Hi, we need a new set for our metal construction kit series: a small toy robot on four wheels that a child of eight or more builds, pushes around and then takes apart again. It has a body, a head that turns, two arms with hands, and a pair of tails. There is no motor. We'd make about 50,000 kits a year, and I want the boxed kit to leave the factory at no more than €5. The metal parts should be reusable in other kits of the series, so stick to its 10 mm hole pitch, M4 screws and 4 mm shafts. All of it ships loose in our standard box, 260 x 210 x 30 mm inside, with the few hand tools it needs.

Keep it under 100 mm to the top of the head, under 70 mm wide and under 120 g. It has to clear the floor by at least 6 mm so that it runs on a rug, and roll freely at up to 0.5 m/s. Kids push these by resting a hand on the head, so it must take 10 N straight down on the middle of the face, whichever way the head is turned, without bending or tipping over.

Arms, hands and tails must stay where the child puts them, with at least ten times the grip that their own weight asks for, because they get knocked about. The arms should lift from below level to straight up. It lives indoors and gets handled with damp hands, so no rust, and it has to pass EN 71-1, so no sharp edges.

**Design reasoning**

## What a hand on the head asks for

The robot is a tall thing on a small chassis. Its head must take 10 N, about ten times the whole robot's weight. The face sits 6.6 mm ahead of the neck's axis, so turning the head carries the load round a 6.6 mm circle. The wheels touch the floor 24.6 mm fore and aft of that axis and 24.8 mm to each side, so the load stays between them and the robot doesn't tip.

The upright stands 5.9 mm in front of the axis. With the head turned backwards it sees 10 × (6.6 + 5.9) = 125 Nmm. One axle then carries 10 × (24.6 + 6.6)/49.2 = 6.3 N, plus 0.5 N of own weight. That bends the deck at its middle hole by 6.8 × 24.6 = 168 Nmm, the worst moment in the frame.

Pushing adds little: 11 N × 0.2 friction × 2/12.8 = 0.34 N.

## One strip system, four main choices

The frame is 10 mm wide strip, 0.8 thick, with 4.3 mm holes that pass an M4 screw and let a 4 mm shaft turn. A strip with a hole has 5.7 × 0.8²/6 = 0.61 mm³ of section modulus.

| Choice | Taken | Alternative | Why it loses |
|---|---|---|---|
| Upright and deck | 0.8 strip in S355, bears 355 × 0.61 = 216 Nmm | 0.8 in DC01 | Can yield at 140 MPa, or 85 Nmm, below the 125 needed |
| | | 1.2 in DC01 | Bears 192 Nmm, but takes half as much steel again and breaks the laps built on 0.8 |
| Pivots | Soft barrel squeezed by its screw | Hard ABS barrel | The same 0.1 mm of squeeze gives over 1,000 N, so a child can't set it |
| Axles | Plain rod turning in punched holes | Ball bearings | At 0.5 m/s the rod rubs at only 0.08 m/s; bearings spend the €5 for nothing |
| Wheels | Hollow plastic | Solid steel | 45 g each, 180 g for four |

## Four channels and three yokes

One channel, 31.4 mm long with three holes and two 10.6 mm ears, serves as deck, cross member, column and face. One yoke, 24 mm wide with 15.5 mm ears, carries each axle and also forms the torso's floor. Two dies thus make seven pieces, all usable in other kits.

The channel's ear holes lie 6.3 mm from its outer face. An axle yoke bolted inside the deck's ear then hangs 0.5 mm below the deck, and a tail barrel of 8.8 mm clears the cross member by 1.1 mm.

The torso is two plastic plates joined by four steel angles. The angles overlap in pairs at the shoulders, and the third yoke slips over them with 0.1 mm a side. Both halves are the same, turned round.

## Limbs that stay put

Each pivot is a TPU connector, moulded 6.3 mm long and squeezed to 6.2. With E at 40 MPa that gives 40 × 0.1/6.3 × 32 mm² under the screw head = 20 N.

- **Shoulder:** both faces rub on TPU at about 0.4 friction, so it holds 20 × 0.4 × 3.0 mm × 2 = about 48 mNm. I expect 35 after the plastic settles. The arm has about 7 g at 30 mm, which asks for 2.1 mNm.
- **Tail and wrist:** one of the two rubbing faces is metal on metal, so they hold about 30 mNm new. A tail rod asks for 1.2 mNm and a hand less.

At each shoulder, two thin nuts lock the screw to the torso as a stub axle, so a swinging arm can't undo it. The tail and wrist screws carry a nylon patch instead.

The rods push into 3.55 mm sockets and should pull out at about 35 N.

## A head that turns but doesn't rattle

A 30 mm screw, nutted to the torso's floor and the column's top ear, is the neck post. The spring, 0.7 wire and 11.3 across, is pressed from 28 to 20.1 mm. It pushes the neck's foot up against the screw head with 7.9 × 0.25 N/mm = 2 N. That gives about 2.5 mNm of drag. Under a hand the foot tips onto a nut 0.7 mm below it, so the post carries the load and not the spring.

## Wheels kept on by a cap

A wheel of 12.8 mm radius puts the axle yoke, which reaches 5 mm below the axle, 7.8 mm off the floor. A hub sleeve spaces the wheel from the yoke and keys into it with a hexagon. A cap plugs into the wheel and grips the axle's end. The 58 mm axle leaves 0.6 mm of end play.

## Pieces, materials and processes

At 50,000 kits, dies and moulds pay. Steel is plated after cutting, so that the edges are covered.

| Pieces (count) | Material | Process, and what it asks |
|---|---|---|
| Channel (4) | S355 class, as cold-forming strip HC380LA; nickel | Progressive die; bends across the grain, tumbled |
| Yoke (3), torso angle (4), head angle (3), hand (2) | DC01, nickel | Progressive die; 0.7 inside bends, round ends, tumbled |
| Arm rod (2), tail rod (2), axle (2) | C10C, nickel | Cut from wire; 0.3 chamfers |
| Plate (2) | ABS | Moulded; 1° draft |
| Connector (6) | TPU | Moulded; side core for the socket |
| Wheel (4) | PP | Moulded, parted at the crown |
| Hub sleeve (5), hub cap (4) | PP | Moulded; bores on core pins |
| Eye pin (3), ring pin (5) | PP | Moulded, parted along the stem; slide for the face |
| Neck spring (1) | Stainless 304 | Coiled, closed ends |

Bought: 15 M4 button screws (four of 5 mm, four of 6, four of 10, two of 14, one of 30), 11 full nuts and 9 thin ones. There are no cables or hoses.

## Building it with the boxed tools

1. Bolt the tail connectors into the cross member, then add deck, column and axle yokes.
2. Bolt two angles to each plate, close the halves and slip the third yoke over them.
3. Fit the shoulder pivots. Run each outer nut up until the connector drags, hold it, and tighten the inner nut through the open top.
4. Drop in spring and neck post, bolt the torso to the column and push in the column's pins.
5. Add face, eyes and rear head angles, then the arms.
6. Push each pair of wheels onto its axle against each other, so that no force goes through the yoke. Tail rods and the chest's pin go in last.

The tail screw heads face each other 13 mm apart, so the 2.5 mm key needs a short leg of 12 mm overall. The 7 mm spanner needs a flat end and a socket end. A loose pivot is nipped up with the same tools; for a shoulder, the neck comes out first.

It comes apart in reverse order. Pins should pull out at 15 to 30 N, rods at 35 and wheels at 40; whether a child of eight manages that has to be tried.

## Check against the brief

| Target | Verdict |
|---|---|
| Under 100 mm to top of head | Met, 88.4 |
| Under 70 mm wide | Met, 61 over the wheels |
| Under 120 g | To be tested; estimate 100 g, of which the rods are 27 g |
| 6 mm floor clearance | Met, 7.8 |
| Rolls freely at 0.5 m/s | To be tested for drag and wear |
| 10 N on mid-face, any heading | Met: column 125 and deck 168 Nmm, against 216 |
| Ten times own weight in grip | To be tested; worked out at 16 times for a settled shoulder |
| Arms to straight up | Missed with the head facing forward, where it blocks them; met with it turned sideways. Before release, each shoulder must move out by more than 18.6 - 15.1 = 3.5 mm, so that the arm rod, now 15.1 from the neck's axis, passes the head's ring pins, which sweep out to 18.6 as it turns; how far the arm then drops before it meets the wheel has to be worked out. The model doesn't have this move yet and still shows the shoulders in their old place |
| 10 mm pitch, M4, 4 mm shafts | Met for M4, shafts and rows of holes; missed by the holes in the bent legs, which stand where this robot needs them. Putting them on the pitch would shift axles, torso and head, so a question to the buyer before release: may they stay off it? |
| Ships loose in the 30 mm deep box | Met for the pieces: longest 58 mm, thickest 11.3 lying flat, and one layer covers about a quarter of the 260 x 210 mm floor. Key and spanner aren't drawn yet and must be sized to fit beside them |
| No rust; EN 71-1 | To be tested; plated after cutting, tumbled, round ends |
| €5 a kit | Not costed, so not shown; pieces, tools, dies, moulds and packing must be priced before release. Shared brackets, mild steel where it holds, plain rods and no bearings serve it |

Trade-offs I accept, and points still open:

- A fore-and-aft shove of 3.7 N on the head bends the column at its lowest hole, 58.6 mm below. So does 10 N on the very end of a head turned sideways, where no margin is left. Both stay open: I have to ask the buyer whether the robot must take them, and if so the channel needs thicker strip.
- The cap's grip on the axle, about 40 N new and perhaps half that once settled, is all that keeps a wheel on. Settled caps must be pull-tested before release, and the bore made tighter if they slip in play.
- Pivot grip changes by about a tenth for 10 K.
- An ordinary hex key doesn't fit between the tail screws.

design.py (build123d, millimetres) builds the pieces and their assembly, and ends with product, the parts list, where each made piece names the folder of its shop programs. Its other words: bodies: what moves as one, the first standing still; joins: how the copies of a body hold; joints: a tree, each at 0 in the pose drawn; after: joints that move first; holds_by: the pair that keeps a setting, or hand, or load; stops: copies that meet at the end of a range; rolls: how it runs on the floor; springs: their two ends; order: each copy with the way it comes from, and how far; show: about six seconds of the product at work; along: threaded on before the wire is fixed; yearly: how many are made in a year; spec: the ratings, loads, sizes and flows of such a product; tools: tool points with their payload; tolerances: datums, sizes and fits that matter, by piece.

FILE: design.py
"""Bolt-together toy robot on four wheels, from a metal construction kit. It faces -y; its left is +x."""
from math import cos, radians, sin, tan

from build123d import *


# Kit system
PITCH = 10
HOLE = 4.3  # ISO 273 fine clearance for M4; a plated 4 mm axle runs in it
STRIP = 10
GAUGE = 0.8
BEND_R = 0.7
DRAFT = 1
INSIDE_R = 0.5  # of mouldings
LEAD_IN = 0.3

# Channel: face, column, deck and cross member
CHANNEL_SPAN = 31.4
CHANNEL_EAR_HOLE = 6.3
CHANNEL_EAR = 10.6
CHANNEL_HOLES = 3

# Torso angle: an oblong hole lets it lie inside or outside its neighbour, and a round one fixes the torso's depth
TORSO_ANGLE_LAP = (5.3, 5.3 + GAUGE)
TORSO_ANGLE_SHORT = 9.7
TORSO_ANGLE_HOLE = 8.8  # the chest nuts stand 0.5 off the neck spring
TORSO_ANGLE_LONG = TORSO_ANGLE_HOLE + STRIP / 2

# Head angle: neck and back of the head; its short leg seats the spring's top coil in front and behind
HEAD_ANGLE_SLOT = (6.8, 10)  # its end just shows under the face
HEAD_ANGLE_LONG = 14.8
HEAD_ANGLE_HOLE = 6.2
HEAD_ANGLE_SHORT = 12

# Yoke: axle carriers and the torso's floor; it slips over two lapped angles on each side, and the shoulder nuts spring its ears in
YOKE_PLAY = 0.1  # a side
YOKE_SPAN = PITCH + 2 * (TORSO_ANGLE_LAP[1] + YOKE_PLAY + GAUGE)
YOKE_HOLES = 1
YOKE_EAR_HOLE = 10.5
YOKE_EAR = YOKE_EAR_HOLE + STRIP / 2

# Hand
HAND_BEND = 50
HAND_SLOT = (5.2, 8.5)
HAND_LONG = 13.5
HAND_HOLE = 6.2
HAND_SHORT = 11

# Chest and back plate
PLATE = 19.5  # the tail rods pass its edges and stop on steel
PLATE_T = 1.5
PLATE_R = 2.5

# Rods: plain wire
ROD_D = 4
ROD_CHAMFER = 0.3
ARM_ROD = 33
TAIL_ROD = 47
AXLE = 58

# Connector: TPU of 92 Shore A (E 40 MPa, friction 0.4 on plated steel), so that the barrel is its joint's spring and the socket gives and springs back
BARREL_D = 8.8
BARREL_L = 6.2  # as fitted
BARREL_SQUEEZE = 0.1  # a seventh of a turn of the nut, 22 N
BARREL_BORE = 4.1
BARREL_EDGE = 0.3
SOCKET_D = 6
SOCKET_BLEND = 0.5
SOCKET_MOUTH = 6.7  # from the pivot
SOCKET_FLOOR = 2.6
SOCKET_GRIP = 0.45  # a rod goes in and out with about 35 N, and stays put as it works its pivot

# Hub sleeve: one in each wheel, one in the neck
COLLAR_D = 9.6
COLLAR_L = 4
COLLAR_EDGE = 0.4
SLEEVE_L = 13
SLEEVE_AF = 6
SLEEVE_DRAFT = 0.5
SLEEVE_BORE = 4.2  # at the tip; it slides on the axle
SLEEVE_PLAY = 0.2  # of the hexagon in the wheel

# Wheel: z runs outward from the crown
WHEEL_R = 12.8
WHEEL_IN = -5.5
WHEEL_OUT = 5.7
EDGE_R = 11.5
CROWN_SLOPE = 0.45  # at both edges of the tread
TREAD_END = (11.9, 4.3)  # radius and z where the tread ends
WALL_R = 9.3  # where the outer wall stands furthest out
MOUTH = (6.7, 4.4)  # radius and z of the cap's recess
MOUTH_SLOPE = 0.3
RECESS_R = 6.6
TREADS = 16
TREAD_START = 0.7
TREAD_WIDTHS = (2.1, 3.5)
TREAD_L = 5.4
TREAD_DEPTH = 0.8
TREAD_SLOPES = (7, 12)  # floors of the outer and the inner row
HOLLOW_R = 10.2
WHEEL_WALL = 1.3
ROOF_R = 0.9
FLOOR = (0.5, 1.2)  # z of the web between sleeve and cap
BOSS_D = 9.4
BOSS_END = -5.2
RIBS = 4
RIB_T = 0.8
RIB_END = -4.6
RIB_PAD_D = 1.8

# Hub cap: z runs outward from the wheel's floor
CAP_D = 11.8
CAP_SKIRT = 2.2
CAP_H = 4.4
CAP_DOME_R = 9
CAP_WALL = 1.2
CAP_ROOF = (3, 1.8)  # the dome's inside at boss and skirt
CAP_SEAT = 1.6
CAP_GRIP = 0.1  # of the skirt in the wheel, about 20 N
CAP_SOCKET = 3  # the axle stops on its floor
CAP_BORE = 3.85  # across the lands, as moulded; the axle crushes them
CAP_BOSS_D = 5.7
CAP_FLUTES = 3  # they leave three lands on a springy boss, which grip the axle with about 40 N
CAP_FLUTE_D = 3.5
CAP_FLUTE_DEPTH = 0.2
DIMPLE_D = 2.8
DIMPLE_DEPTH = 0.5
DIMPLE_EDGE = 0.4

# Push pins: a forked stem, whose barbs spring out behind one or two sheets; 15 to 25 N in and out
STEM_L = 3.8
STEM_D = (4.33, 4.4)  # it swells from root to barb as the legs bend, so that it grips both sheets
RING_STEM_D = (4.37, 4.44)  # fuller: its grip alone keeps a rear head angle from turning, about 30 N in and out
STEM_TIP_D = 3.4
STEM_SLIT = 2
BARB_D = (4.65, 4.2)  # across the slit and along it
BARB_START = 2 * GAUGE + 0.05
BARB_RAMP = 0.25
PIN_BORE = 2.4
EYE_D = 8
EYE_H = 2
EYE_EDGE = 0.9
CROSS_L = 4.6
CROSS_W = 0.7
CROSS_DEPTH = 0.5
CROSS_TAPER = 15
RING_D = 5.9
RING_H = 1.8
RING_EDGE = 0.5

# Neck spring
SPRING_D = 11.3
SPRING_WIRE = 0.7  # the coiler winds no thinner wire to this diameter
SPRING_COILS = 7  # it stands on the torso's floor
SPRING_FREE = 28

# Button screws ISO 7380, nuts ISO 4032 and thin nuts ISO 4035, all M4
THREAD = 4
THREAD_LEAD = 0.45
HEAD_D, HEAD_H, HEAD_RIM, HEAD_TOP, HEAD_R = 7.6, 2.2, 0.35, 3.8, 3.2
KEY_AF, KEY_DEPTH, KEY_MOUTH = 2.5, 1.4, 3.3
NUT_AF, NUT_H, THIN_NUT_H = 7, 3.2, 2  # the nuts inside the torso are thin to clear the spring
NUT_FACE, NUT_BLANK, NUT_MOUTH = 6.8, 8.4, 4.5
CHEST_SCREW, BRACKET_SCREW, PIVOT_SCREW, SHOULDER_SCREW, NECK_SCREW = 5, 6, 10, 14, 30  # 5 and 14 are trade lengths outside ISO's row

# Layout
END_PLAY = AXLE - YOKE_SPAN - 2 * (SLEEVE_L + FLOOR[1] - FLOOR[0] + CAP_SOCKET)  # 0.6 with both caps pushed home
TORSO_DEPTH = 2 * TORSO_ANGLE_HOLE
NECK_PLAY = 0.7  # the top nut stays clear of the thread's run-out; the spring lifts the head off it
DECK_Z = WHEEL_R + CHANNEL_EAR_HOLE
CROSS_Z = DECK_Z - 2 * GAUGE
YOKE_Y = CHANNEL_SPAN / 2 - 2 * GAUGE
AXLE_Y = YOKE_Y + YOKE_EAR_HOLE
SLEEVE_X = (YOKE_SPAN + END_PLAY) / 2
WHEEL_X = SLEEVE_X + SLEEVE_L - FLOOR[0]
TAIL_X = CHANNEL_SPAN / 2 - GAUGE - BARREL_L / 2
TAIL_Z = CROSS_Z + CHANNEL_EAR_HOLE
COLUMN_TOP = DECK_Z + CHANNEL_SPAN
TORSO_Z = COLUMN_TOP + THIN_NUT_H
SHOULDER_X = YOKE_SPAN / 2 + THIN_NUT_H + BARREL_L / 2
SHOULDER_Z = TORSO_Z + YOKE_EAR_HOLE
ARM = ARM_ROD + 2 * SOCKET_FLOOR
COLLAR_TOP = TORSO_Z + GAUGE + NUT_H + SLEEVE_L
NECK_Z = COLLAR_TOP + NUT_H + NECK_PLAY
SPRING_FITTED = NECK_Z - TORSO_Z - GAUGE
EYE_Z = NECK_Z + HEAD_ANGLE_SLOT[1]
FACE_Y = -HEAD_ANGLE_HOLE - GAUGE
LEFT, RIGHT = 1, -1
SIDES = (LEFT, RIGHT)
FRONT, REAR = -1, 1
ENDS = (FRONT, REAR)

HEAD_TURN = 16
ARM_DROP = {LEFT: 21, RIGHT: 26}
HAND_DROP = {LEFT: 35, RIGHT: 36}
TAIL_RISE = 25
EYE_TURN = {LEFT: 10, RIGHT: -25}


def leg_outline(start, length, slot):
    """A leg along +y with a round end, and a hole or a slot between two centres."""
    with BuildSketch() as leg:
        with Locations((0, start)):
            Rectangle(STRIP, length - STRIP / 2 - start, align=(Align.CENTER, Align.MIN))
        with BuildLine():
            end = CenterArc((0, length - STRIP / 2), STRIP / 2, 0, 180)
            Line(end @ 1, end @ 0)
        make_face()
        with Locations((0, sum(slot) / 2)):
            if slot[0] == slot[1]:
                Circle(HOLE / 2, mode=Mode.SUBTRACT)
            else:
                SlotCenterToCenter(slot[1] - slot[0], HOLE, rotation=90, mode=Mode.SUBTRACT)
    return leg.sketch


def setback(angle):
    """From a bend's outside corner to where its radius begins."""
    return (BEND_R + GAUGE) * tan(radians(angle / 2))


def u_bracket(span, ear, ear_hole, holes):
    """The web lies on z = 0 along y; the ears rise from its ends."""
    corner = setback(90)
    with BuildPart() as bracket:
        with BuildSketch():
            Rectangle(STRIP, span - 2 * corner)
            with GridLocations(0, PITCH, 1, holes):
                Circle(HOLE / 2, mode=Mode.SUBTRACT)
        extrude(amount=GAUGE)
        for end in (-1, 1):
            with BuildSketch(Plane.XZ.offset(end * (span / 2 - corner))):
                Rectangle(STRIP, GAUGE, align=(Align.CENTER, Align.MIN))
            revolve(axis=Axis((0, -end * (span / 2 - corner), corner), (-end, 0, 0)), revolution_arc=90)
            extrude(Plane.XZ.offset(end * span / 2) * leg_outline(corner, ear, (ear_hole, ear_hole)), amount=GAUGE, dir=(0, end, 0))
    return bracket.part


def bent_tab(angle, long, slot, short, hole):
    """The long leg lies on z = 0 along +y; the short leg is folded up at the origin. slot, hole: two centres each."""
    corner = setback(angle)
    short_leg = Plane(origin=(0, 0, 0), x_dir=(-1, 0, 0), z_dir=(0, sin(radians(angle)), cos(radians(angle))))
    with BuildPart() as tab:
        extrude(leg_outline(corner, long, slot), amount=GAUGE, dir=(0, 0, 1))
        with BuildSketch(Plane.XZ.offset(-corner)):
            Rectangle(STRIP, GAUGE, align=(Align.CENTER, Align.MIN))
        revolve(axis=Axis((0, corner, BEND_R + GAUGE), (-1, 0, 0)), revolution_arc=angle)
        extrude(short_leg * leg_outline(corner, short, hole), amount=GAUGE, dir=short_leg.z_dir)
    return tab.part


def make_channel():
    return u_bracket(CHANNEL_SPAN, CHANNEL_EAR, CHANNEL_EAR_HOLE, CHANNEL_HOLES)


def make_yoke():
    return u_bracket(YOKE_SPAN, YOKE_EAR, YOKE_EAR_HOLE, YOKE_HOLES)


def make_torso_angle():
    return bent_tab(90, TORSO_ANGLE_LONG, (TORSO_ANGLE_HOLE, TORSO_ANGLE_HOLE), TORSO_ANGLE_SHORT, TORSO_ANGLE_LAP)


def make_head_angle():
    return bent_tab(90, HEAD_ANGLE_LONG, HEAD_ANGLE_SLOT, HEAD_ANGLE_SHORT, (HEAD_ANGLE_HOLE, HEAD_ANGLE_HOLE))


def make_hand():
    return bent_tab(HAND_BEND, HAND_LONG, HAND_SLOT, HAND_SHORT, (HAND_HOLE, HAND_HOLE))


def make_plate():
    with BuildPart() as plate:
        with BuildSketch():
            RectangleRounded(PLATE, PLATE, PLATE_R)
        extrude(amount=PLATE_T, taper=DRAFT)
        fillet(plate.faces().sort_by(Axis.Z)[-1].edges(), LEAD_IN)
        with GridLocations(PITCH, PITCH, 2, 2):
            Hole(HOLE / 2)
        Hole(HOLE / 2)
    return plate.part


def make_connector():
    """The barrel turns about z; the rod's socket opens toward +x. It is drawn as moulded, before screw and rod strain it."""
    bore_r = (ROD_D - SOCKET_GRIP) / 2
    with BuildPart() as connector:
        Cylinder(BARREL_D / 2, 2 * BARREL_L, rotation=(0, 0, 180))
        with BuildSketch(Plane.YZ):
            Circle(SOCKET_D / 2)
        extrude(amount=SOCKET_MOUTH)
        fillet(connector.edges().filter_by(GeomType.BSPLINE), SOCKET_BLEND)
        Box(2 * BARREL_D, 2 * BARREL_D, BARREL_L + BARREL_SQUEEZE, mode=Mode.INTERSECT)
        fillet(connector.faces().filter_by(GeomType.PLANE).edges(), BARREL_EDGE)
        Hole(BARREL_BORE / 2)
        with Locations(Plane.YZ.offset(SOCKET_MOUTH)):
            CounterSinkHole(bore_r, bore_r + LEAD_IN, SOCKET_MOUTH - SOCKET_FLOOR, 90)
    return connector.part


def rod(length):
    with BuildPart() as wire:
        Cylinder(ROD_D / 2, length, align=(Align.CENTER, Align.CENTER, Align.MIN))
        chamfer(wire.edges().filter_by(GeomType.CIRCLE), ROD_CHAMFER)
    return wire.part


def make_arm_rod():
    return rod(ARM_ROD)


def make_tail_rod():
    return rod(TAIL_ROD)


def make_axle():
    return rod(AXLE)


def make_hub_sleeve():
    """A collar on z = 0 and a hexagon shank that slides into the wheel."""
    with BuildPart() as sleeve:
        with BuildSketch(Plane.XY.offset(COLLAR_L)):
            Circle(COLLAR_D / 2)
        extrude(amount=-COLLAR_L, taper=DRAFT)
        fillet(sleeve.faces().sort_by(Axis.Z)[0].edges(), COLLAR_EDGE)
        with BuildSketch(Plane.XY.offset(COLLAR_L)):
            RegularPolygon(SLEEVE_AF / 2, 6, major_radius=False)
        extrude(amount=SLEEVE_L - COLLAR_L, taper=SLEEVE_DRAFT)
        chamfer(sleeve.faces().sort_by(Axis.Z)[-1].edges(), LEAD_IN)
        with BuildSketch(Plane.XY.offset(SLEEVE_L)):
            Circle(SLEEVE_BORE / 2)
        extrude(amount=-SLEEVE_L, taper=-SLEEVE_DRAFT, mode=Mode.SUBTRACT)
        chamfer(sleeve.faces().sort_by(Axis.Z)[0].inner_wires()[0].edges(), LEAD_IN)
    return sleeve.part


def make_wheel():
    lean = tan(radians(DRAFT))
    seat_r, seat_top = (CAP_D - CAP_GRIP) / 2, FLOOR[1] + CAP_SEAT
    roof = WHEEL_OUT - WHEEL_WALL
    inner_r = MOUTH[0] + WHEEL_WALL
    with BuildPart() as wheel:
        # Crowned tread and round outer wall
        with BuildSketch(Plane.XZ):
            with BuildLine():
                Line((0, WHEEL_IN), (EDGE_R, WHEEL_IN))
                Spline((EDGE_R, WHEEL_IN), (WHEEL_R, 0), tangents=((CROWN_SLOPE, 1), (0, 1)))
                tread = Spline((WHEEL_R, 0), TREAD_END, tangents=((0, 1), (-CROWN_SLOPE, 1)))
                Spline(TREAD_END, (WALL_R, WHEEL_OUT), MOUTH, tangents=(tread % 1, (-1, 0), (-MOUTH_SLOPE, -1)))
                Polyline(MOUTH, (RECESS_R, seat_top), (seat_r + LEAD_IN, seat_top), (seat_r, seat_top - LEAD_IN), (seat_r, FLOOR[1]), (0, FLOOR[1]), (0, WHEEL_IN))
            make_face()
        revolve(axis=Axis.Z)
        # Two staggered rows of pockets that widen and run out toward the sides
        narrow, wide = (w / 2 for w in TREAD_WIDTHS)
        for way, slope, phase in ((1, TREAD_SLOPES[0], 0), (-1, TREAD_SLOPES[1], 180 / TREADS)):
            floor = Plane(origin=(WHEEL_R - TREAD_DEPTH, 0, way * TREAD_START), x_dir=(0, way, 0), z_dir=(cos(radians(slope)), 0, way * sin(radians(slope))))
            with BuildSketch(floor) as outline:
                Polygon((-narrow, 0), (narrow, 0), (wide, TREAD_L), (-wide, TREAD_L), align=None)
                fillet(outline.vertices().group_by(Axis.Y)[0], TREAD_DEPTH / 2)
            pocket = extrude(amount=2 * TREAD_DEPTH, mode=Mode.PRIVATE)
            with PolarLocations(0, TREADS, phase):
                add(pocket, mode=Mode.SUBTRACT)
        # Hollow toward the chassis, with ribs from boss to rim
        with BuildPart(mode=Mode.SUBTRACT):
            with BuildSketch(Plane.XZ) as room:
                Polygon((0, WHEEL_IN), (HOLLOW_R, WHEEL_IN), (HOLLOW_R - lean * (roof - WHEEL_IN), roof), (inner_r + lean * (roof - FLOOR[0]), roof), (inner_r, FLOOR[0]),
                        (BOSS_D / 2 + lean * (FLOOR[0] - BOSS_END), FLOOR[0]), (BOSS_D / 2, BOSS_END), (0, BOSS_END), align=None)
                fillet(room.vertices().group_by(Axis.Y)[-1], ROOF_R)
                fillet(room.vertices().filter_by_position(Axis.Y, FLOOR[0] - 0.01, FLOOR[0] + 0.01), INSIDE_R)
            revolve(axis=Axis.Z)
            with BuildSketch(Plane.XY.offset(RIB_END)):
                with PolarLocations((BOSS_D / 2 + HOLLOW_R) / 2, RIBS, 45):
                    Rectangle(HOLLOW_R - BOSS_D / 2 + RIB_T, RIB_T)
            extrude(amount=roof - RIB_END, taper=-DRAFT / 2, mode=Mode.SUBTRACT)
            with BuildSketch(Plane.XY.offset(RIB_END)):
                with PolarLocations(HOLLOW_R - RIB_PAD_D / 4, RIBS, 45):
                    Circle(RIB_PAD_D / 2)
            extrude(amount=roof - RIB_END, taper=-DRAFT / 2, mode=Mode.SUBTRACT)
        # Hexagon socket for the sleeve, and the axle's hole
        with BuildSketch(Plane.XY.offset(FLOOR[0])):
            RegularPolygon((SLEEVE_AF + SLEEVE_PLAY) / 2 - (SLEEVE_L - COLLAR_L) * tan(radians(SLEEVE_DRAFT)), 6, major_radius=False)
        extrude(amount=WHEEL_IN - FLOOR[0], taper=-SLEEVE_DRAFT, mode=Mode.SUBTRACT)
        chamfer(wheel.faces().filter_by(Plane.XY).sort_by_distance((0, 0, BOSS_END))[0].inner_wires()[0].edges(), LEAD_IN)
        Hole(HOLE / 2)
    return wheel.part


def make_hub_cap():
    """A dome on a plain skirt that plugs into the wheel; its fluted boss grips the axle's end, and so it keeps wheel and sleeve on."""
    lean, bore_r = tan(radians(2 * DRAFT)), CAP_BORE / 2
    boss_r, skirt_r = CAP_BOSS_D / 2, CAP_D / 2 - CAP_WALL
    with BuildPart() as cap:
        with BuildSketch(Plane.XZ) as section:
            with BuildLine():
                Polyline((DIMPLE_D / 2, CAP_H), (DIMPLE_D / 2 - LEAD_IN, CAP_H - DIMPLE_DEPTH), (0, CAP_H - DIMPLE_DEPTH), (0, CAP_SOCKET), (bore_r, CAP_SOCKET), (bore_r, LEAD_IN),
                         (bore_r + LEAD_IN, 0), (boss_r, 0), (boss_r + lean * CAP_ROOF[0], CAP_ROOF[0]), (skirt_r - lean * CAP_ROOF[1], CAP_ROOF[1]), (skirt_r, 0),
                         (CAP_D / 2 - LEAD_IN, 0), (CAP_D / 2, LEAD_IN), (CAP_D / 2, CAP_SKIRT))
                RadiusArc((CAP_D / 2, CAP_SKIRT), (DIMPLE_D / 2, CAP_H), -CAP_DOME_R)
            make_face()
            fillet([v for v in section.vertices() if boss_r < v.X < skirt_r and v.Y > 0], INSIDE_R)
            fillet([v for v in section.vertices() if 0 < v.X < bore_r and v.Y > CAP_SOCKET], DIMPLE_EDGE)
        revolve(axis=Axis.Z)
        with BuildSketch():
            with PolarLocations(bore_r + CAP_FLUTE_DEPTH - CAP_FLUTE_D / 2, CAP_FLUTES):
                Circle(CAP_FLUTE_D / 2)
        extrude(amount=CAP_SOCKET, mode=Mode.SUBTRACT)
    return cap.part


def push_pin(head_d, head_h, edge, stem_d):
    """The head stands on z = 0. The stem points to -z, grips a kit hole lightly, and is slit along y."""
    with BuildPart() as pin:
        with BuildSketch():
            Circle(head_d / 2)
        extrude(amount=head_h, taper=2 * DRAFT)
        fillet(pin.faces().sort_by(Axis.Z)[-1].edges(), edge)
        with BuildSketch():
            Circle(stem_d[0] / 2)
        with BuildSketch(Plane.XY.offset(-BARB_START)):
            Circle(stem_d[1] / 2)
        with BuildSketch(Plane.XY.offset(-BARB_START - BARB_RAMP)):
            Ellipse(BARB_D[0] / 2, BARB_D[1] / 2)
        with BuildSketch(Plane.XY.offset(-STEM_L)):
            Circle(STEM_TIP_D / 2)
        loft(ruled=True)
        with BuildSketch(Plane.XZ) as slit:
            Rectangle(STEM_SLIT, STEM_L, align=(Align.CENTER, Align.MAX))
            fillet(slit.vertices().group_by(Axis.Y)[-1], INSIDE_R)
        extrude(amount=HOLE, both=True, mode=Mode.SUBTRACT)
    return pin.part


def make_eye_pin():
    with BuildPart() as pin:
        add(push_pin(EYE_D, EYE_H, EYE_EDGE, STEM_D))
        with BuildSketch(Plane.XY.offset(EYE_H)):
            SlotOverall(CROSS_L, CROSS_W)
        groove = extrude(amount=-CROSS_DEPTH, taper=CROSS_TAPER, mode=Mode.SUBTRACT)
        add(groove, rotation=(0, 0, 90), mode=Mode.SUBTRACT)
    return pin.part


def make_ring_pin():
    """The head's bore opens into the slit."""
    with BuildPart() as pin:
        add(push_pin(RING_D, RING_H, RING_EDGE, RING_STEM_D))
        with Locations((0, 0, RING_H)):
            Hole(PIN_BORE / 2, RING_H + INSIDE_R)
        fillet(pin.faces().sort_by(Axis.Z)[-1].inner_wires()[0].edges(), LEAD_IN)
    return pin.part


def make_neck_spring():
    with BuildPart() as spring:
        with BuildSketch():
            Circle(SPRING_D / 2)
            Circle(SPRING_D / 2 - SPRING_WIRE, mode=Mode.SUBTRACT)
        extrude(amount=SPRING_FITTED)
    return spring.part


def button_screw(length):
    with BuildPart() as screw:
        with BuildSketch(Plane.XZ):
            with BuildLine():
                Polyline((HEAD_TOP / 2, HEAD_H), (0, HEAD_H), (0, -length), (THREAD / 2 - THREAD_LEAD, -length), (THREAD / 2, THREAD_LEAD - length), (THREAD / 2, 0), (HEAD_D / 2, 0), (HEAD_D / 2, HEAD_RIM))
                RadiusArc((HEAD_D / 2, HEAD_RIM), (HEAD_TOP / 2, HEAD_H), -HEAD_R)
            make_face()
        revolve(axis=Axis.Z)
        with BuildSketch(Plane.XY.offset(HEAD_H)):
            RegularPolygon(KEY_AF / 2, 6, major_radius=False)
        extrude(amount=-KEY_DEPTH, mode=Mode.SUBTRACT)
        with Locations((0, 0, HEAD_H)):
            CounterSinkHole(KEY_AF / 4, KEY_MOUTH / 2, KEY_DEPTH, 120)
    return screw.part


def hex_nut(height):
    sink = (NUT_MOUTH - THREAD) / 2 * tan(radians(30))
    with BuildPart() as nut:
        with BuildSketch(Plane.XZ):
            Polygon((THREAD / 2, sink), (NUT_MOUTH / 2, 0), (NUT_FACE / 2, 0), (NUT_BLANK / 2, THREAD_LEAD),
                    (NUT_BLANK / 2, height - THREAD_LEAD), (NUT_FACE / 2, height), (NUT_MOUTH / 2, height), (THREAD / 2, height - sink), align=None)
        revolve(axis=Axis.Z)
        with BuildSketch():
            RegularPolygon(NUT_AF / 2, 6, major_radius=False)
        extrude(amount=height, mode=Mode.INTERSECT)
    return nut.part


def make_chest_screw():
    return button_screw(CHEST_SCREW)


def make_bracket_screw():
    return button_screw(BRACKET_SCREW)


def make_pivot_screw():
    return button_screw(PIVOT_SCREW)


def make_shoulder_screw():
    return button_screw(SHOULDER_SCREW)


def make_neck_screw():
    return button_screw(NECK_SCREW)


def make_nut():
    return hex_nut(NUT_H)


def make_thin_nut():
    return hex_nut(THIN_NUT_H)


X, Y, Z = Vector(1, 0, 0), Vector(0, 1, 0), Vector(0, 0, 1)


def place(origin, z, y):
    """Puts a piece's origin there, with its own z and y along these directions."""
    return Plane(origin=origin, x_dir=y.cross(z), z_dir=z).location


# Frames of the moving links: arms and hands point along -y, tails along +y
head = Rot(0, 0, HEAD_TURN)
arm = {s: Pos(s * SHOULDER_X, 0, SHOULDER_Z) * Rot(ARM_DROP[s], 0, 0) for s in SIDES}
wrist = {s: arm[s] * Pos(0, -ARM, 0) for s in SIDES}
palm = {s: wrist[s] * Rot(HAND_DROP[s] - ARM_DROP[s], 0, 0) for s in SIDES}
tail = {s: Pos(s * TAIL_X, 0, TAIL_Z) * Rot(TAIL_RISE, 0, 0) for s in SIDES}
hubs = [place((0, e * AXLE_Y, WHEEL_R), s * X, Z) for e in ENDS for s in SIDES]
chest_holes = [(e, s, s * PITCH / 2) for e in ENDS for s in SIDES]
# Chest and back are the same half turned round: each has one angle inside the lap and one outside
lap = {(e, s): TORSO_ANGLE_LAP[e != s] for e in ENDS for s in SIDES}

if __name__ == "__main__":
    channel, yoke, torso_angle, head_angle = make_channel(), make_yoke(), make_torso_angle(), make_head_angle()
    hand, plate, connector = make_hand(), make_plate(), make_connector()
    wheel, sleeve, cap, eye_pin, ring_pin = make_wheel(), make_hub_sleeve(), make_hub_cap(), make_eye_pin(), make_ring_pin()
    arm_rod, tail_rod, axle = make_arm_rod(), make_tail_rod(), make_axle()
    chest_screw, bracket_screw, pivot_screw, shoulder_screw = make_chest_screw(), make_bracket_screw(), make_pivot_screw(), make_shoulder_screw()
    nut, thin_nut = make_nut(), make_thin_nut()
    column_z = DECK_Z + CHANNEL_SPAN / 2
    assembly = Compound(children=[
        place((0, 0, DECK_Z), -Z, Y) * channel,  # Channel-1
        place((0, 0, CROSS_Z), Z, X) * channel,  # Channel-2
        place((0, -CHANNEL_EAR_HOLE, column_z), Y, Z) * channel,  # Channel-3
        head * place((0, FACE_Y, EYE_Z), Y, X) * channel,  # Channel-4
        *[place((0, e * YOKE_Y, WHEEL_R), e * Y, X) * yoke for e in ENDS],  # Yoke
        place((0, 0, TORSO_Z), Z, X) * yoke,  # Yoke-3
        *[place((x + s * lap[e, s], e * TORSO_DEPTH / 2, SHOULDER_Z), -s * X, -e * Y) * torso_angle for e, s, x in chest_holes],  # Torso angle
        head * place((0, -HEAD_ANGLE_HOLE, NECK_Z), Y, Z) * head_angle,  # Head angle-1
        *[head * place((s * (CHANNEL_SPAN / 2 + GAUGE), FACE_Y + CHANNEL_EAR_HOLE + HEAD_ANGLE_HOLE, EYE_Z), -Y, -s * X) * head_angle for s in SIDES],  # Head angle
        *[palm[s] * place((s * (BARREL_L / 2 + GAUGE), -HAND_SLOT[1], 0), -s * X, Y) * hand for s in SIDES],  # Hand
        *[place((0, e * TORSO_DEPTH / 2, SHOULDER_Z - PITCH / 2), e * Y, Z) * plate for e in ENDS],  # Plate
        *[arm[s] * place((0, 0, 0), X, -Z) * connector for s in SIDES],  # Connector
        *[wrist[s] * place((0, 0, 0), X, Z) * connector for s in SIDES],  # Connector
        *[tail[s] * place((0, 0, 0), X, Z) * connector for s in SIDES],  # Connector
        *[arm[s] * place((0, -SOCKET_FLOOR, 0), -Y, Z) * arm_rod for s in SIDES],  # Arm rod
        *[tail[s] * place((0, SOCKET_FLOOR, 0), Y, Z) * tail_rod for s in SIDES],  # Tail rod
        *[place((-AXLE / 2, e * AXLE_Y, WHEEL_R), X, Z) * axle for e in ENDS],  # Axle
        *[hub * Pos(0, 0, SLEEVE_X) * sleeve for hub in hubs],  # Hub sleeve
        place((0, 0, COLLAR_TOP), -Z, Y) * sleeve,  # Hub sleeve-5
        *[hub * Pos(0, 0, WHEEL_X) * wheel for hub in hubs],  # Wheel
        *[hub * Pos(0, 0, WHEEL_X + FLOOR[1]) * cap for hub in hubs],  # Hub cap
        *[head * place((s * PITCH, FACE_Y, EYE_Z), -Y, Z) * Rot(0, 0, EYE_TURN[s]) * eye_pin for s in SIDES],  # Eye pin
        place((0, -CHANNEL_EAR_HOLE, column_z), -Y, Z) * eye_pin,  # Eye pin-3
        *[head * place((s * (CHANNEL_SPAN / 2 + GAUGE), FACE_Y + CHANNEL_EAR_HOLE, EYE_Z), s * X, Z) * ring_pin for s in SIDES],  # Ring pin
        *[place((0, -CHANNEL_EAR_HOLE, column_z + dz), -Y, Z) * ring_pin for dz in (-PITCH, PITCH)],  # Ring pin
        place((0, -TORSO_DEPTH / 2 - PLATE_T, SHOULDER_Z - PITCH / 2), -Y, Z) * ring_pin,  # Ring pin-5
        Pos(0, 0, TORSO_Z + GAUGE) * make_neck_spring(),  # Neck spring-1
        *[place((x, e * (TORSO_DEPTH / 2 + PLATE_T), SHOULDER_Z), e * Y, X) * chest_screw for e, s, x in chest_holes],  # Chest screw
        *[place((0, e * CHANNEL_SPAN / 2, WHEEL_R), e * Y, Z) * bracket_screw for e in ENDS],  # Bracket screw
        Pos(0, 0, DECK_Z + GAUGE) * bracket_screw,  # Bracket screw-3
        head * place((0, FACE_Y, EYE_Z), -Y, Z) * bracket_screw,  # Bracket screw-4
        *[palm[s] * place((s * (BARREL_L / 2 + GAUGE), 0, 0), s * X, Z) * pivot_screw for s in SIDES],  # Pivot screw
        *[place((s * (TAIL_X - BARREL_L / 2), 0, TAIL_Z), -s * X, Z) * pivot_screw for s in SIDES],  # Pivot screw
        *[place((s * (SHOULDER_X + BARREL_L / 2), 0, SHOULDER_Z), s * X, Y) * shoulder_screw for s in SIDES],  # Shoulder screw
        Pos(0, 0, NECK_Z + GAUGE) * make_neck_screw(),  # Neck screw-1
        *[place((0, e * YOKE_Y, WHEEL_R), -e * Y, Z) * nut for e in ENDS],  # Nut
        place((0, 0, CROSS_Z), -Z, Y) * nut,  # Nut-3
        head * place((0, FACE_Y + 2 * GAUGE, EYE_Z), Y, Z) * nut,  # Nut-4
        *[palm[s] * place((-s * BARREL_L / 2, 0, 0), -s * X, Y) * nut for s in SIDES],  # Nut
        *[place((s * CHANNEL_SPAN / 2, 0, TAIL_Z), s * X, Z) * nut for s in SIDES],  # Nut
        Pos(0, 0, COLLAR_TOP) * nut,  # Nut-9
        Pos(0, 0, TORSO_Z + GAUGE) * nut,  # Nut-10
        place((0, 0, COLUMN_TOP - GAUGE), -Z, Y) * nut,  # Nut-11
        *[place((x, e * (TORSO_DEPTH / 2 - GAUGE), SHOULDER_Z), -e * Y, Z) * thin_nut for e, s, x in chest_holes],  # Thin nut
        *[place((s * (PITCH / 2 + TORSO_ANGLE_LAP[0] - GAUGE), 0, SHOULDER_Z), -s * X, Y) * thin_nut for s in SIDES],  # Thin nut
        *[place((s * YOKE_SPAN / 2, 0, SHOULDER_Z), s * X, Z) * thin_nut for s in SIDES],  # Thin nut
        place((0, 0, COLUMN_TOP), Z, X) * thin_nut,  # Thin nut-9
    ])

STEEL = {"material": "steel DC01", "finish": "nickel"}
# At its holes the column bears 220 Nmm: 10 N down on the face, wherever that looks, or 3.7 N fore and aft
HARD_STEEL = {**STEEL, "material": "structural steel S355"}
WIRE = {"material": "cold-heading steel C10C", "finish": "nickel"}
YELLOW = "#fbdc32 plastic"
NAMED = ((LEFT, "left", 1), (RIGHT, "right", 2))

# Each range ends where two pieces meet; an arm passes the head once that is turned sideways
SHOULDER_RANGE = {LEFT: (-227.2, 26.5), RIGHT: (-232, 21.8)}
WRIST_SWING = 145.1  # each way from the arm's line
WRIST_RANGE = {s: [round(w * WRIST_SWING - HAND_DROP[s] + ARM_DROP[s], 1) for w in (-1, 1)] for s in SIDES}
TAIL_RANGE = {LEFT: (-33.9, 49.9), RIGHT: (-33.9, 48.5)}
HEAD_SIDEWAYS = 90 - HEAD_TURN


def way(frame, direction):
    """A direction of a link's frame, in the product's."""
    return list((frame * Pos(direction)).position - frame.position)


def put(copies, direction, travel):
    return {"put": copies.split(", "), "from": list(direction), "travel": travel}


def put_by(copy, *moves):
    return {"put": [copy], "path": [list(move) for move in moves]}


product = {
    "name": "Construction kit robot",
    "yearly": 50000,  # a boxed toy, sold by the case
    "pieces": {
        "Channel": {"folder": "channel", **HARD_STEEL},
        "Yoke": {"folder": "yoke", **STEEL},
        "Torso angle": {"folder": "torso_angle", **STEEL},
        "Head angle": {"folder": "head_angle", **STEEL},
        "Hand": {"folder": "hand", **STEEL},
        "Arm rod": {"folder": "arm_rod", **WIRE},
        "Tail rod": {"folder": "tail_rod", **WIRE},
        "Axle": {"folder": "axle", **WIRE},
        "Plate": {"folder": "plate", "material": "ABS", "finish": YELLOW},
        "Connector": {"folder": "connector", "material": "TPU", "finish": "#b01e28 plastic"},
        "Wheel": {"folder": "wheel", "material": "PP", "finish": "#303236 plastic"},
        "Hub sleeve": {"folder": "hub_sleeve", "material": "PP", "finish": "#f9a823 plastic"},
        "Hub cap": {"folder": "hub_cap", "material": "PP", "finish": YELLOW},
        "Eye pin": {"folder": "eye_pin", "material": "PP", "finish": YELLOW},
        "Ring pin": {"folder": "ring_pin", "material": "PP", "finish": "#e4282b plastic"},
        "Neck spring": {"folder": "neck_spring", "material": "stainless steel 304", "finish": "stainless steel"},
        "Chest screw": {"bought": f"ISO7380 M4x{CHEST_SCREW}", "finish": "zinc steel"},
        "Bracket screw": {"bought": f"ISO7380 M4x{BRACKET_SCREW}", "finish": "zinc steel"},
        "Pivot screw": {"bought": f"ISO7380 M4x{PIVOT_SCREW} with nylon thread lock patch", "finish": "zinc steel"},  # the patch keeps its nut from turning with the joint
        "Shoulder screw": {"bought": f"ISO7380 M4x{SHOULDER_SCREW}", "finish": "zinc steel"},
        "Neck screw": {"bought": f"ISO7380 M4x{NECK_SCREW} fully threaded", "finish": "zinc steel"},
        "Nut": {"bought": "ISO4032 M4", "finish": "zinc steel"},
        "Thin nut": {"bought": "ISO4035 M4", "finish": "zinc steel"},
    },
    "bodies": {
        "chassis": ["Channel-1"],
        "head": ["Channel-4", "Head angle-1", "Head angle-2", "Head angle-3", "Eye pin-1", "Eye pin-2", "Ring pin-1", "Ring pin-2", "Bracket screw-4", "Nut-4"],
        # A pivot screw and its nut stay with the connector, which grips them harder than the steel does
        **{f"{side} arm": [f"Connector-{i}", f"Arm rod-{i}", f"Connector-{i + 2}", f"Pivot screw-{i}", f"Nut-{i + 4}"] for s, side, i in NAMED},
        **{f"{side} hand": [f"Hand-{i}"] for s, side, i in NAMED},
        **{f"{side} tail": [f"Connector-{i + 4}", f"Tail rod-{i}", f"Pivot screw-{i + 2}", f"Nut-{i + 6}"] for s, side, i in NAMED},
        **{f"{end} wheels": [f"Axle-{i}", *(f"{piece}-{k}" for piece in ("Hub sleeve", "Wheel", "Hub cap") for k in (2 * i - 1, 2 * i))] for end, i in (("front", 1), ("rear", 2))},
    },
    # Each sleeve is keyed by its hexagon and captive; a pin's barbs are low and ramped, so that the kit comes apart again
    "joins": [
        *[[f"Arm rod-{i}", f"Connector-{k}", "press"] for i in (1, 2) for k in (i, i + 2)],
        *[[f"Tail rod-{i}", f"Connector-{i + 4}", "press"] for i in (1, 2)],
        *[[f"Axle-{(k + 1) // 2}", f"Hub cap-{k}", "press"] for k in (1, 2, 3, 4)],
        *[[f"Hub cap-{k}", f"Wheel-{k}", "press"] for k in (1, 2, 3, 4)],
        *[[f"{pin}-{i}", "Channel-4", "snap"] for pin in ("Eye pin", "Ring pin") for i in (1, 2)],
        *[[f"Ring pin-{i}", f"Head angle-{i + 1}", "snap"] for i in (1, 2)],
        *[[pin, "Channel-3", "snap"] for pin in ("Eye pin-3", "Ring pin-3", "Ring pin-4")],
        ["Ring pin-5", "Plate-1", "snap"],
    ],
    # Each screw squeezes its soft connector, which holds about 50 mNm new and 35 once it has settled, against an arm's 2
    # The spring presses the neck against its screw's head, about 2.5 mNm
    "joints": [
        {"name": "neck", "type": "hinge", "on": "chassis", "moves": "head", "at": [0, 0, NECK_Z], "axis": [0, 0, 1], "holds_by": ["Neck screw-1", "Head angle-1"]},
        *[{"name": f"{side} shoulder", "type": "hinge", "on": "chassis", "moves": f"{side} arm", "at": list(arm[s].position), "axis": [1, 0, 0], "range": SHOULDER_RANGE[s],
           "after": {"neck": HEAD_SIDEWAYS}, "holds_by": [f"Shoulder screw-{i}", f"Connector-{i}"]} for s, side, i in NAMED],
        *[{"name": f"{side} wrist", "type": "hinge", "on": f"{side} arm", "moves": f"{side} hand", "at": list(wrist[s].position), "axis": [1, 0, 0], "range": WRIST_RANGE[s],
           "holds_by": [f"Hand-{i}", f"Connector-{i + 2}"]} for s, side, i in NAMED],
        *[{"name": f"{side} tail", "type": "hinge", "on": "chassis", "moves": f"{side} tail", "at": list(tail[s].position), "axis": [1, 0, 0], "range": TAIL_RANGE[s],
           "holds_by": ["Channel-2", f"Connector-{i + 4}"]} for s, side, i in NAMED],
        *[{"name": f"{end} axle", "type": "hinge", "on": "chassis", "moves": f"{end} wheels", "at": [0, e * AXLE_Y, WHEEL_R], "axis": [1, 0, 0]} for e, end in ((FRONT, "front"), (REAR, "rear"))],
    ],
    "stops": [
        *[{"joint": f"{side} shoulder", "at": at, "between": pair} for s, side, i in NAMED
          for at, pair in zip(SHOULDER_RANGE[s], ([f"Nut-{i + 4}", f"Tail rod-{i}"], [f"Hand-{i}", f"Wheel-{i}"]))],
        *[{"joint": f"{side} wrist", "at": at, "between": [f"Hand-{i}", f"Arm rod-{i}"]} for s, side, i in NAMED for at in WRIST_RANGE[s]],
        *[{"joint": f"{side} tail", "at": at, "between": [f"Tail rod-{i}", met]} for s, side, i in NAMED
          for at, met in zip(TAIL_RANGE[s], ("Yoke-2", f"Torso angle-{i + 2}"))],
    ],
    "rolls": {"along": [0, -1, 0], "wheels": [["front axle", "Wheel-1"], ["front axle", "Wheel-2"], ["rear axle", "Wheel-3"], ["rear axle", "Wheel-4"]]},
    "springs": [{"copy": "Neck spring-1", "from": ["chassis", [0, 0, TORSO_Z + GAUGE]], "to": ["head", [0, 0, NECK_Z]]}],
    # The hands can't grip, so they carry nothing; there are no drives, cables or supply
    "tools": [{"on": f"Hand-{i}", "at": list((palm[s] * Pos(s * (BARREL_L / 2 + GAUGE - HAND_SHORT * sin(radians(HAND_BEND))), -HAND_SLOT[1] - HAND_SHORT * cos(radians(HAND_BEND)), 0)).position),
               "payload_kg": 0} for s, side, i in NAMED],
    "order": [
        # Cross member with the tail pivots, then deck, column and axle yokes; a socket drives each tail nut from outside,
        # while the kit's hex key holds the head: its short leg is 12 long overall, so that it goes in between the two heads
        put("Channel-2", Z, 15),
        put("Connector-5, Connector-6", Z, 15),
        put_by("Pivot screw-3", -(PIVOT_SCREW + 0.5) * X, 15 * Z),
        put("Nut-7", X, 6),
        put_by("Pivot screw-4", (PIVOT_SCREW + 0.5) * X, 15 * Z),
        put("Nut-8", -X, 6),
        put("Channel-1", Z, 25),
        put("Channel-3", Z, 15),
        put_by("Bracket screw-3", 10 * Z, 15 * Y),
        put("Nut-3", -Z, 12),
        put("Yoke-1, Yoke-2", -Z, 15),
        put("Bracket screw-1", -Y, 22),
        put_by("Nut-1", 5 * Y, -12 * Z),
        put("Bracket screw-2", Y, 22),
        put_by("Nut-2", -5 * Y, -12 * Z),
        # Torso halves: a flat spanner reaches the inner angle's nut from its free side, and then a socket the outer angle's
        *[{"group": name, "steps": [
            put(f"Plate-{i}", e * Y, 10),
            *[step for k in angles for step in (put(f"Torso angle-{k}", -e * Y, 20), put(f"Chest screw-{k}", e * Y, 10), put(f"Thin nut-{k}", -e * Y, 20))],
        ]} for name, e, i, angles in (("chest", FRONT, 1, (2, 1)), ("back", REAR, 2, (3, 4)))],
        # Shoulder pivots: the outer nut is run up until the connector just drags, and is not turned again
        *[{"group": f"{side} pivot", "steps": [
            put(f"Shoulder screw-{i}", s * X, 20), put(f"Connector-{i}", -s * X, 20), put(f"Thin nut-{i + 6}", -s * X, 12),
        ]} for s, side, i in NAMED],
        # Neck post: two nuts lock the sleeve to the screw
        {"group": "neck", "steps": [put("Neck screw-1", Z, 35), put("Head angle-1", -Z, 48), put("Nut-9", -Z, 35), put("Hub sleeve-5", -Z, 35), put("Nut-10", -Z, 20)]},
        # Torso: the halves close sideways and the yoke slips over them; the outer shoulder nut is held, and the inner one is tightened through the open top
        # with the kit's flat spanner (12 wide), which locks the screw and takes up the thread's play toward the connector; the neck goes in last, held by its key
        {"group": "torso", "steps": [
            put("@back", Y, 25),
            put_by("@chest", GAUGE * X, -25 * Y),
            put("Yoke-3", -Z, 25),
            *[step for s, side, i in NAMED for step in (put(f"@{side} pivot", s * X, 15), put_by(f"Thin nut-{i + 4}", -4 * s * X, 15 * Z))],
            put("Neck spring-1", Z, 25), put("@neck", Z, 40), put("Thin nut-9", -Z, 12),
        ]},
        put("@torso", Z, 15),
        put_by("Nut-11", -7 * Z, 15 * Y),
        put("Eye pin-3, Ring pin-3, Ring pin-4", -Y, 10),
        # Head
        put("Channel-4", way(head, -Y), 20),
        put("Bracket screw-4", way(head, -Y), 12),
        put("Nut-4", way(head, Y), 15),
        put("Eye pin-1, Eye pin-2", way(head, -Y), 10),
        *[step for s, side, i in NAMED for step in (put(f"Head angle-{i + 1}", way(head, s * X), 18), put(f"Ring pin-{i}", way(head, s * X), 10))],
        # Arms
        *[{"group": f"{side} forearm", "steps": [
            put(f"Connector-{i + 2}", s * X, 10), put(f"Hand-{i}", s * X, 15), put(f"Pivot screw-{i}", s * X, 15), put(f"Nut-{i + 4}", -s * X, 10), put(f"Arm rod-{i}", way(arm[s], Y), 10),
        ]} for s, side, i in NAMED],
        *[put(f"@{side} forearm", way(arm[s], -Y), 10) for s, side, i in NAMED],
        # Wheels: each is made up on the bench and pushed onto the axle against the axle's far end, so that no force passes through a yoke
        *[{"group": f"wheel {k}", "steps": [put(f"Wheel-{k}", s * X, 20), put(f"Hub cap-{k}", s * X, 10), put(f"Hub sleeve-{k}", -s * X, 10)]} for k, s in enumerate(SIDES * 2, 1)],
        *[{"group": f"axle {i}", "steps": [put(f"Axle-{i}", -X, AXLE), put(f"@wheel {2 * i - 1}", X, 20)]} for i in (1, 2)],
        *[step for i in (1, 2) for step in (put(f"@axle {i}", X, AXLE), put(f"@wheel {2 * i}", -X, 20))],
        # Tail rods and the chest's pin
        *[put(f"Tail rod-{i}", way(tail[s], Y), 10) for s, side, i in NAMED],
        put("Ring pin-5", -Y, 10),
    ],
    "show": [
        {"move": {"roll": 60, "neck": -40}, "seconds": 1.3},
        {"move": {"left shoulder": -70, "right shoulder": -70, "left wrist": -60, "right wrist": -60, "neck": -HEAD_TURN, "left tail": 30, "right tail": 30}, "seconds": 1.2},
        {"move": {"left shoulder": 0, "right shoulder": -30, "left wrist": 50, "right wrist": 50, "neck": HEAD_SIDEWAYS, "left tail": -25, "right tail": -25}, "seconds": 1.1},
        {"move": {"left shoulder": -135, "right shoulder": -135, "left wrist": -40, "right wrist": -40}, "seconds": 1.1},
        {"move": {"left shoulder": 0, "right shoulder": 0, "left wrist": 0, "right wrist": 0, "left tail": 0, "right tail": 0}, "seconds": 1},
        {"move": {"roll": 0, "neck": 0}, "seconds": 1.2},
    ],
    # The cap's lands are all that keeps a wheel on, and a ring pin's stem all that holds a rear head angle level: the moulds are trimmed to them
    "tolerances": {"Hub cap": {"features": [{"at": [0, 0, CAP_SOCKET / 2], "d": CAP_BORE, "size": [-0.05, 0.05]}]},
                   "Ring pin": {"features": [{"at": [0, 0, -BARB_START / 2], "d": sum(RING_STEM_D) / 2, "size": [-0.04, 0.04]}]}},
    "spec": {"grams": 100, "loads": [{"on": "Channel-4", "newtons": 10, "way": [0, 0, -1]}]},
}
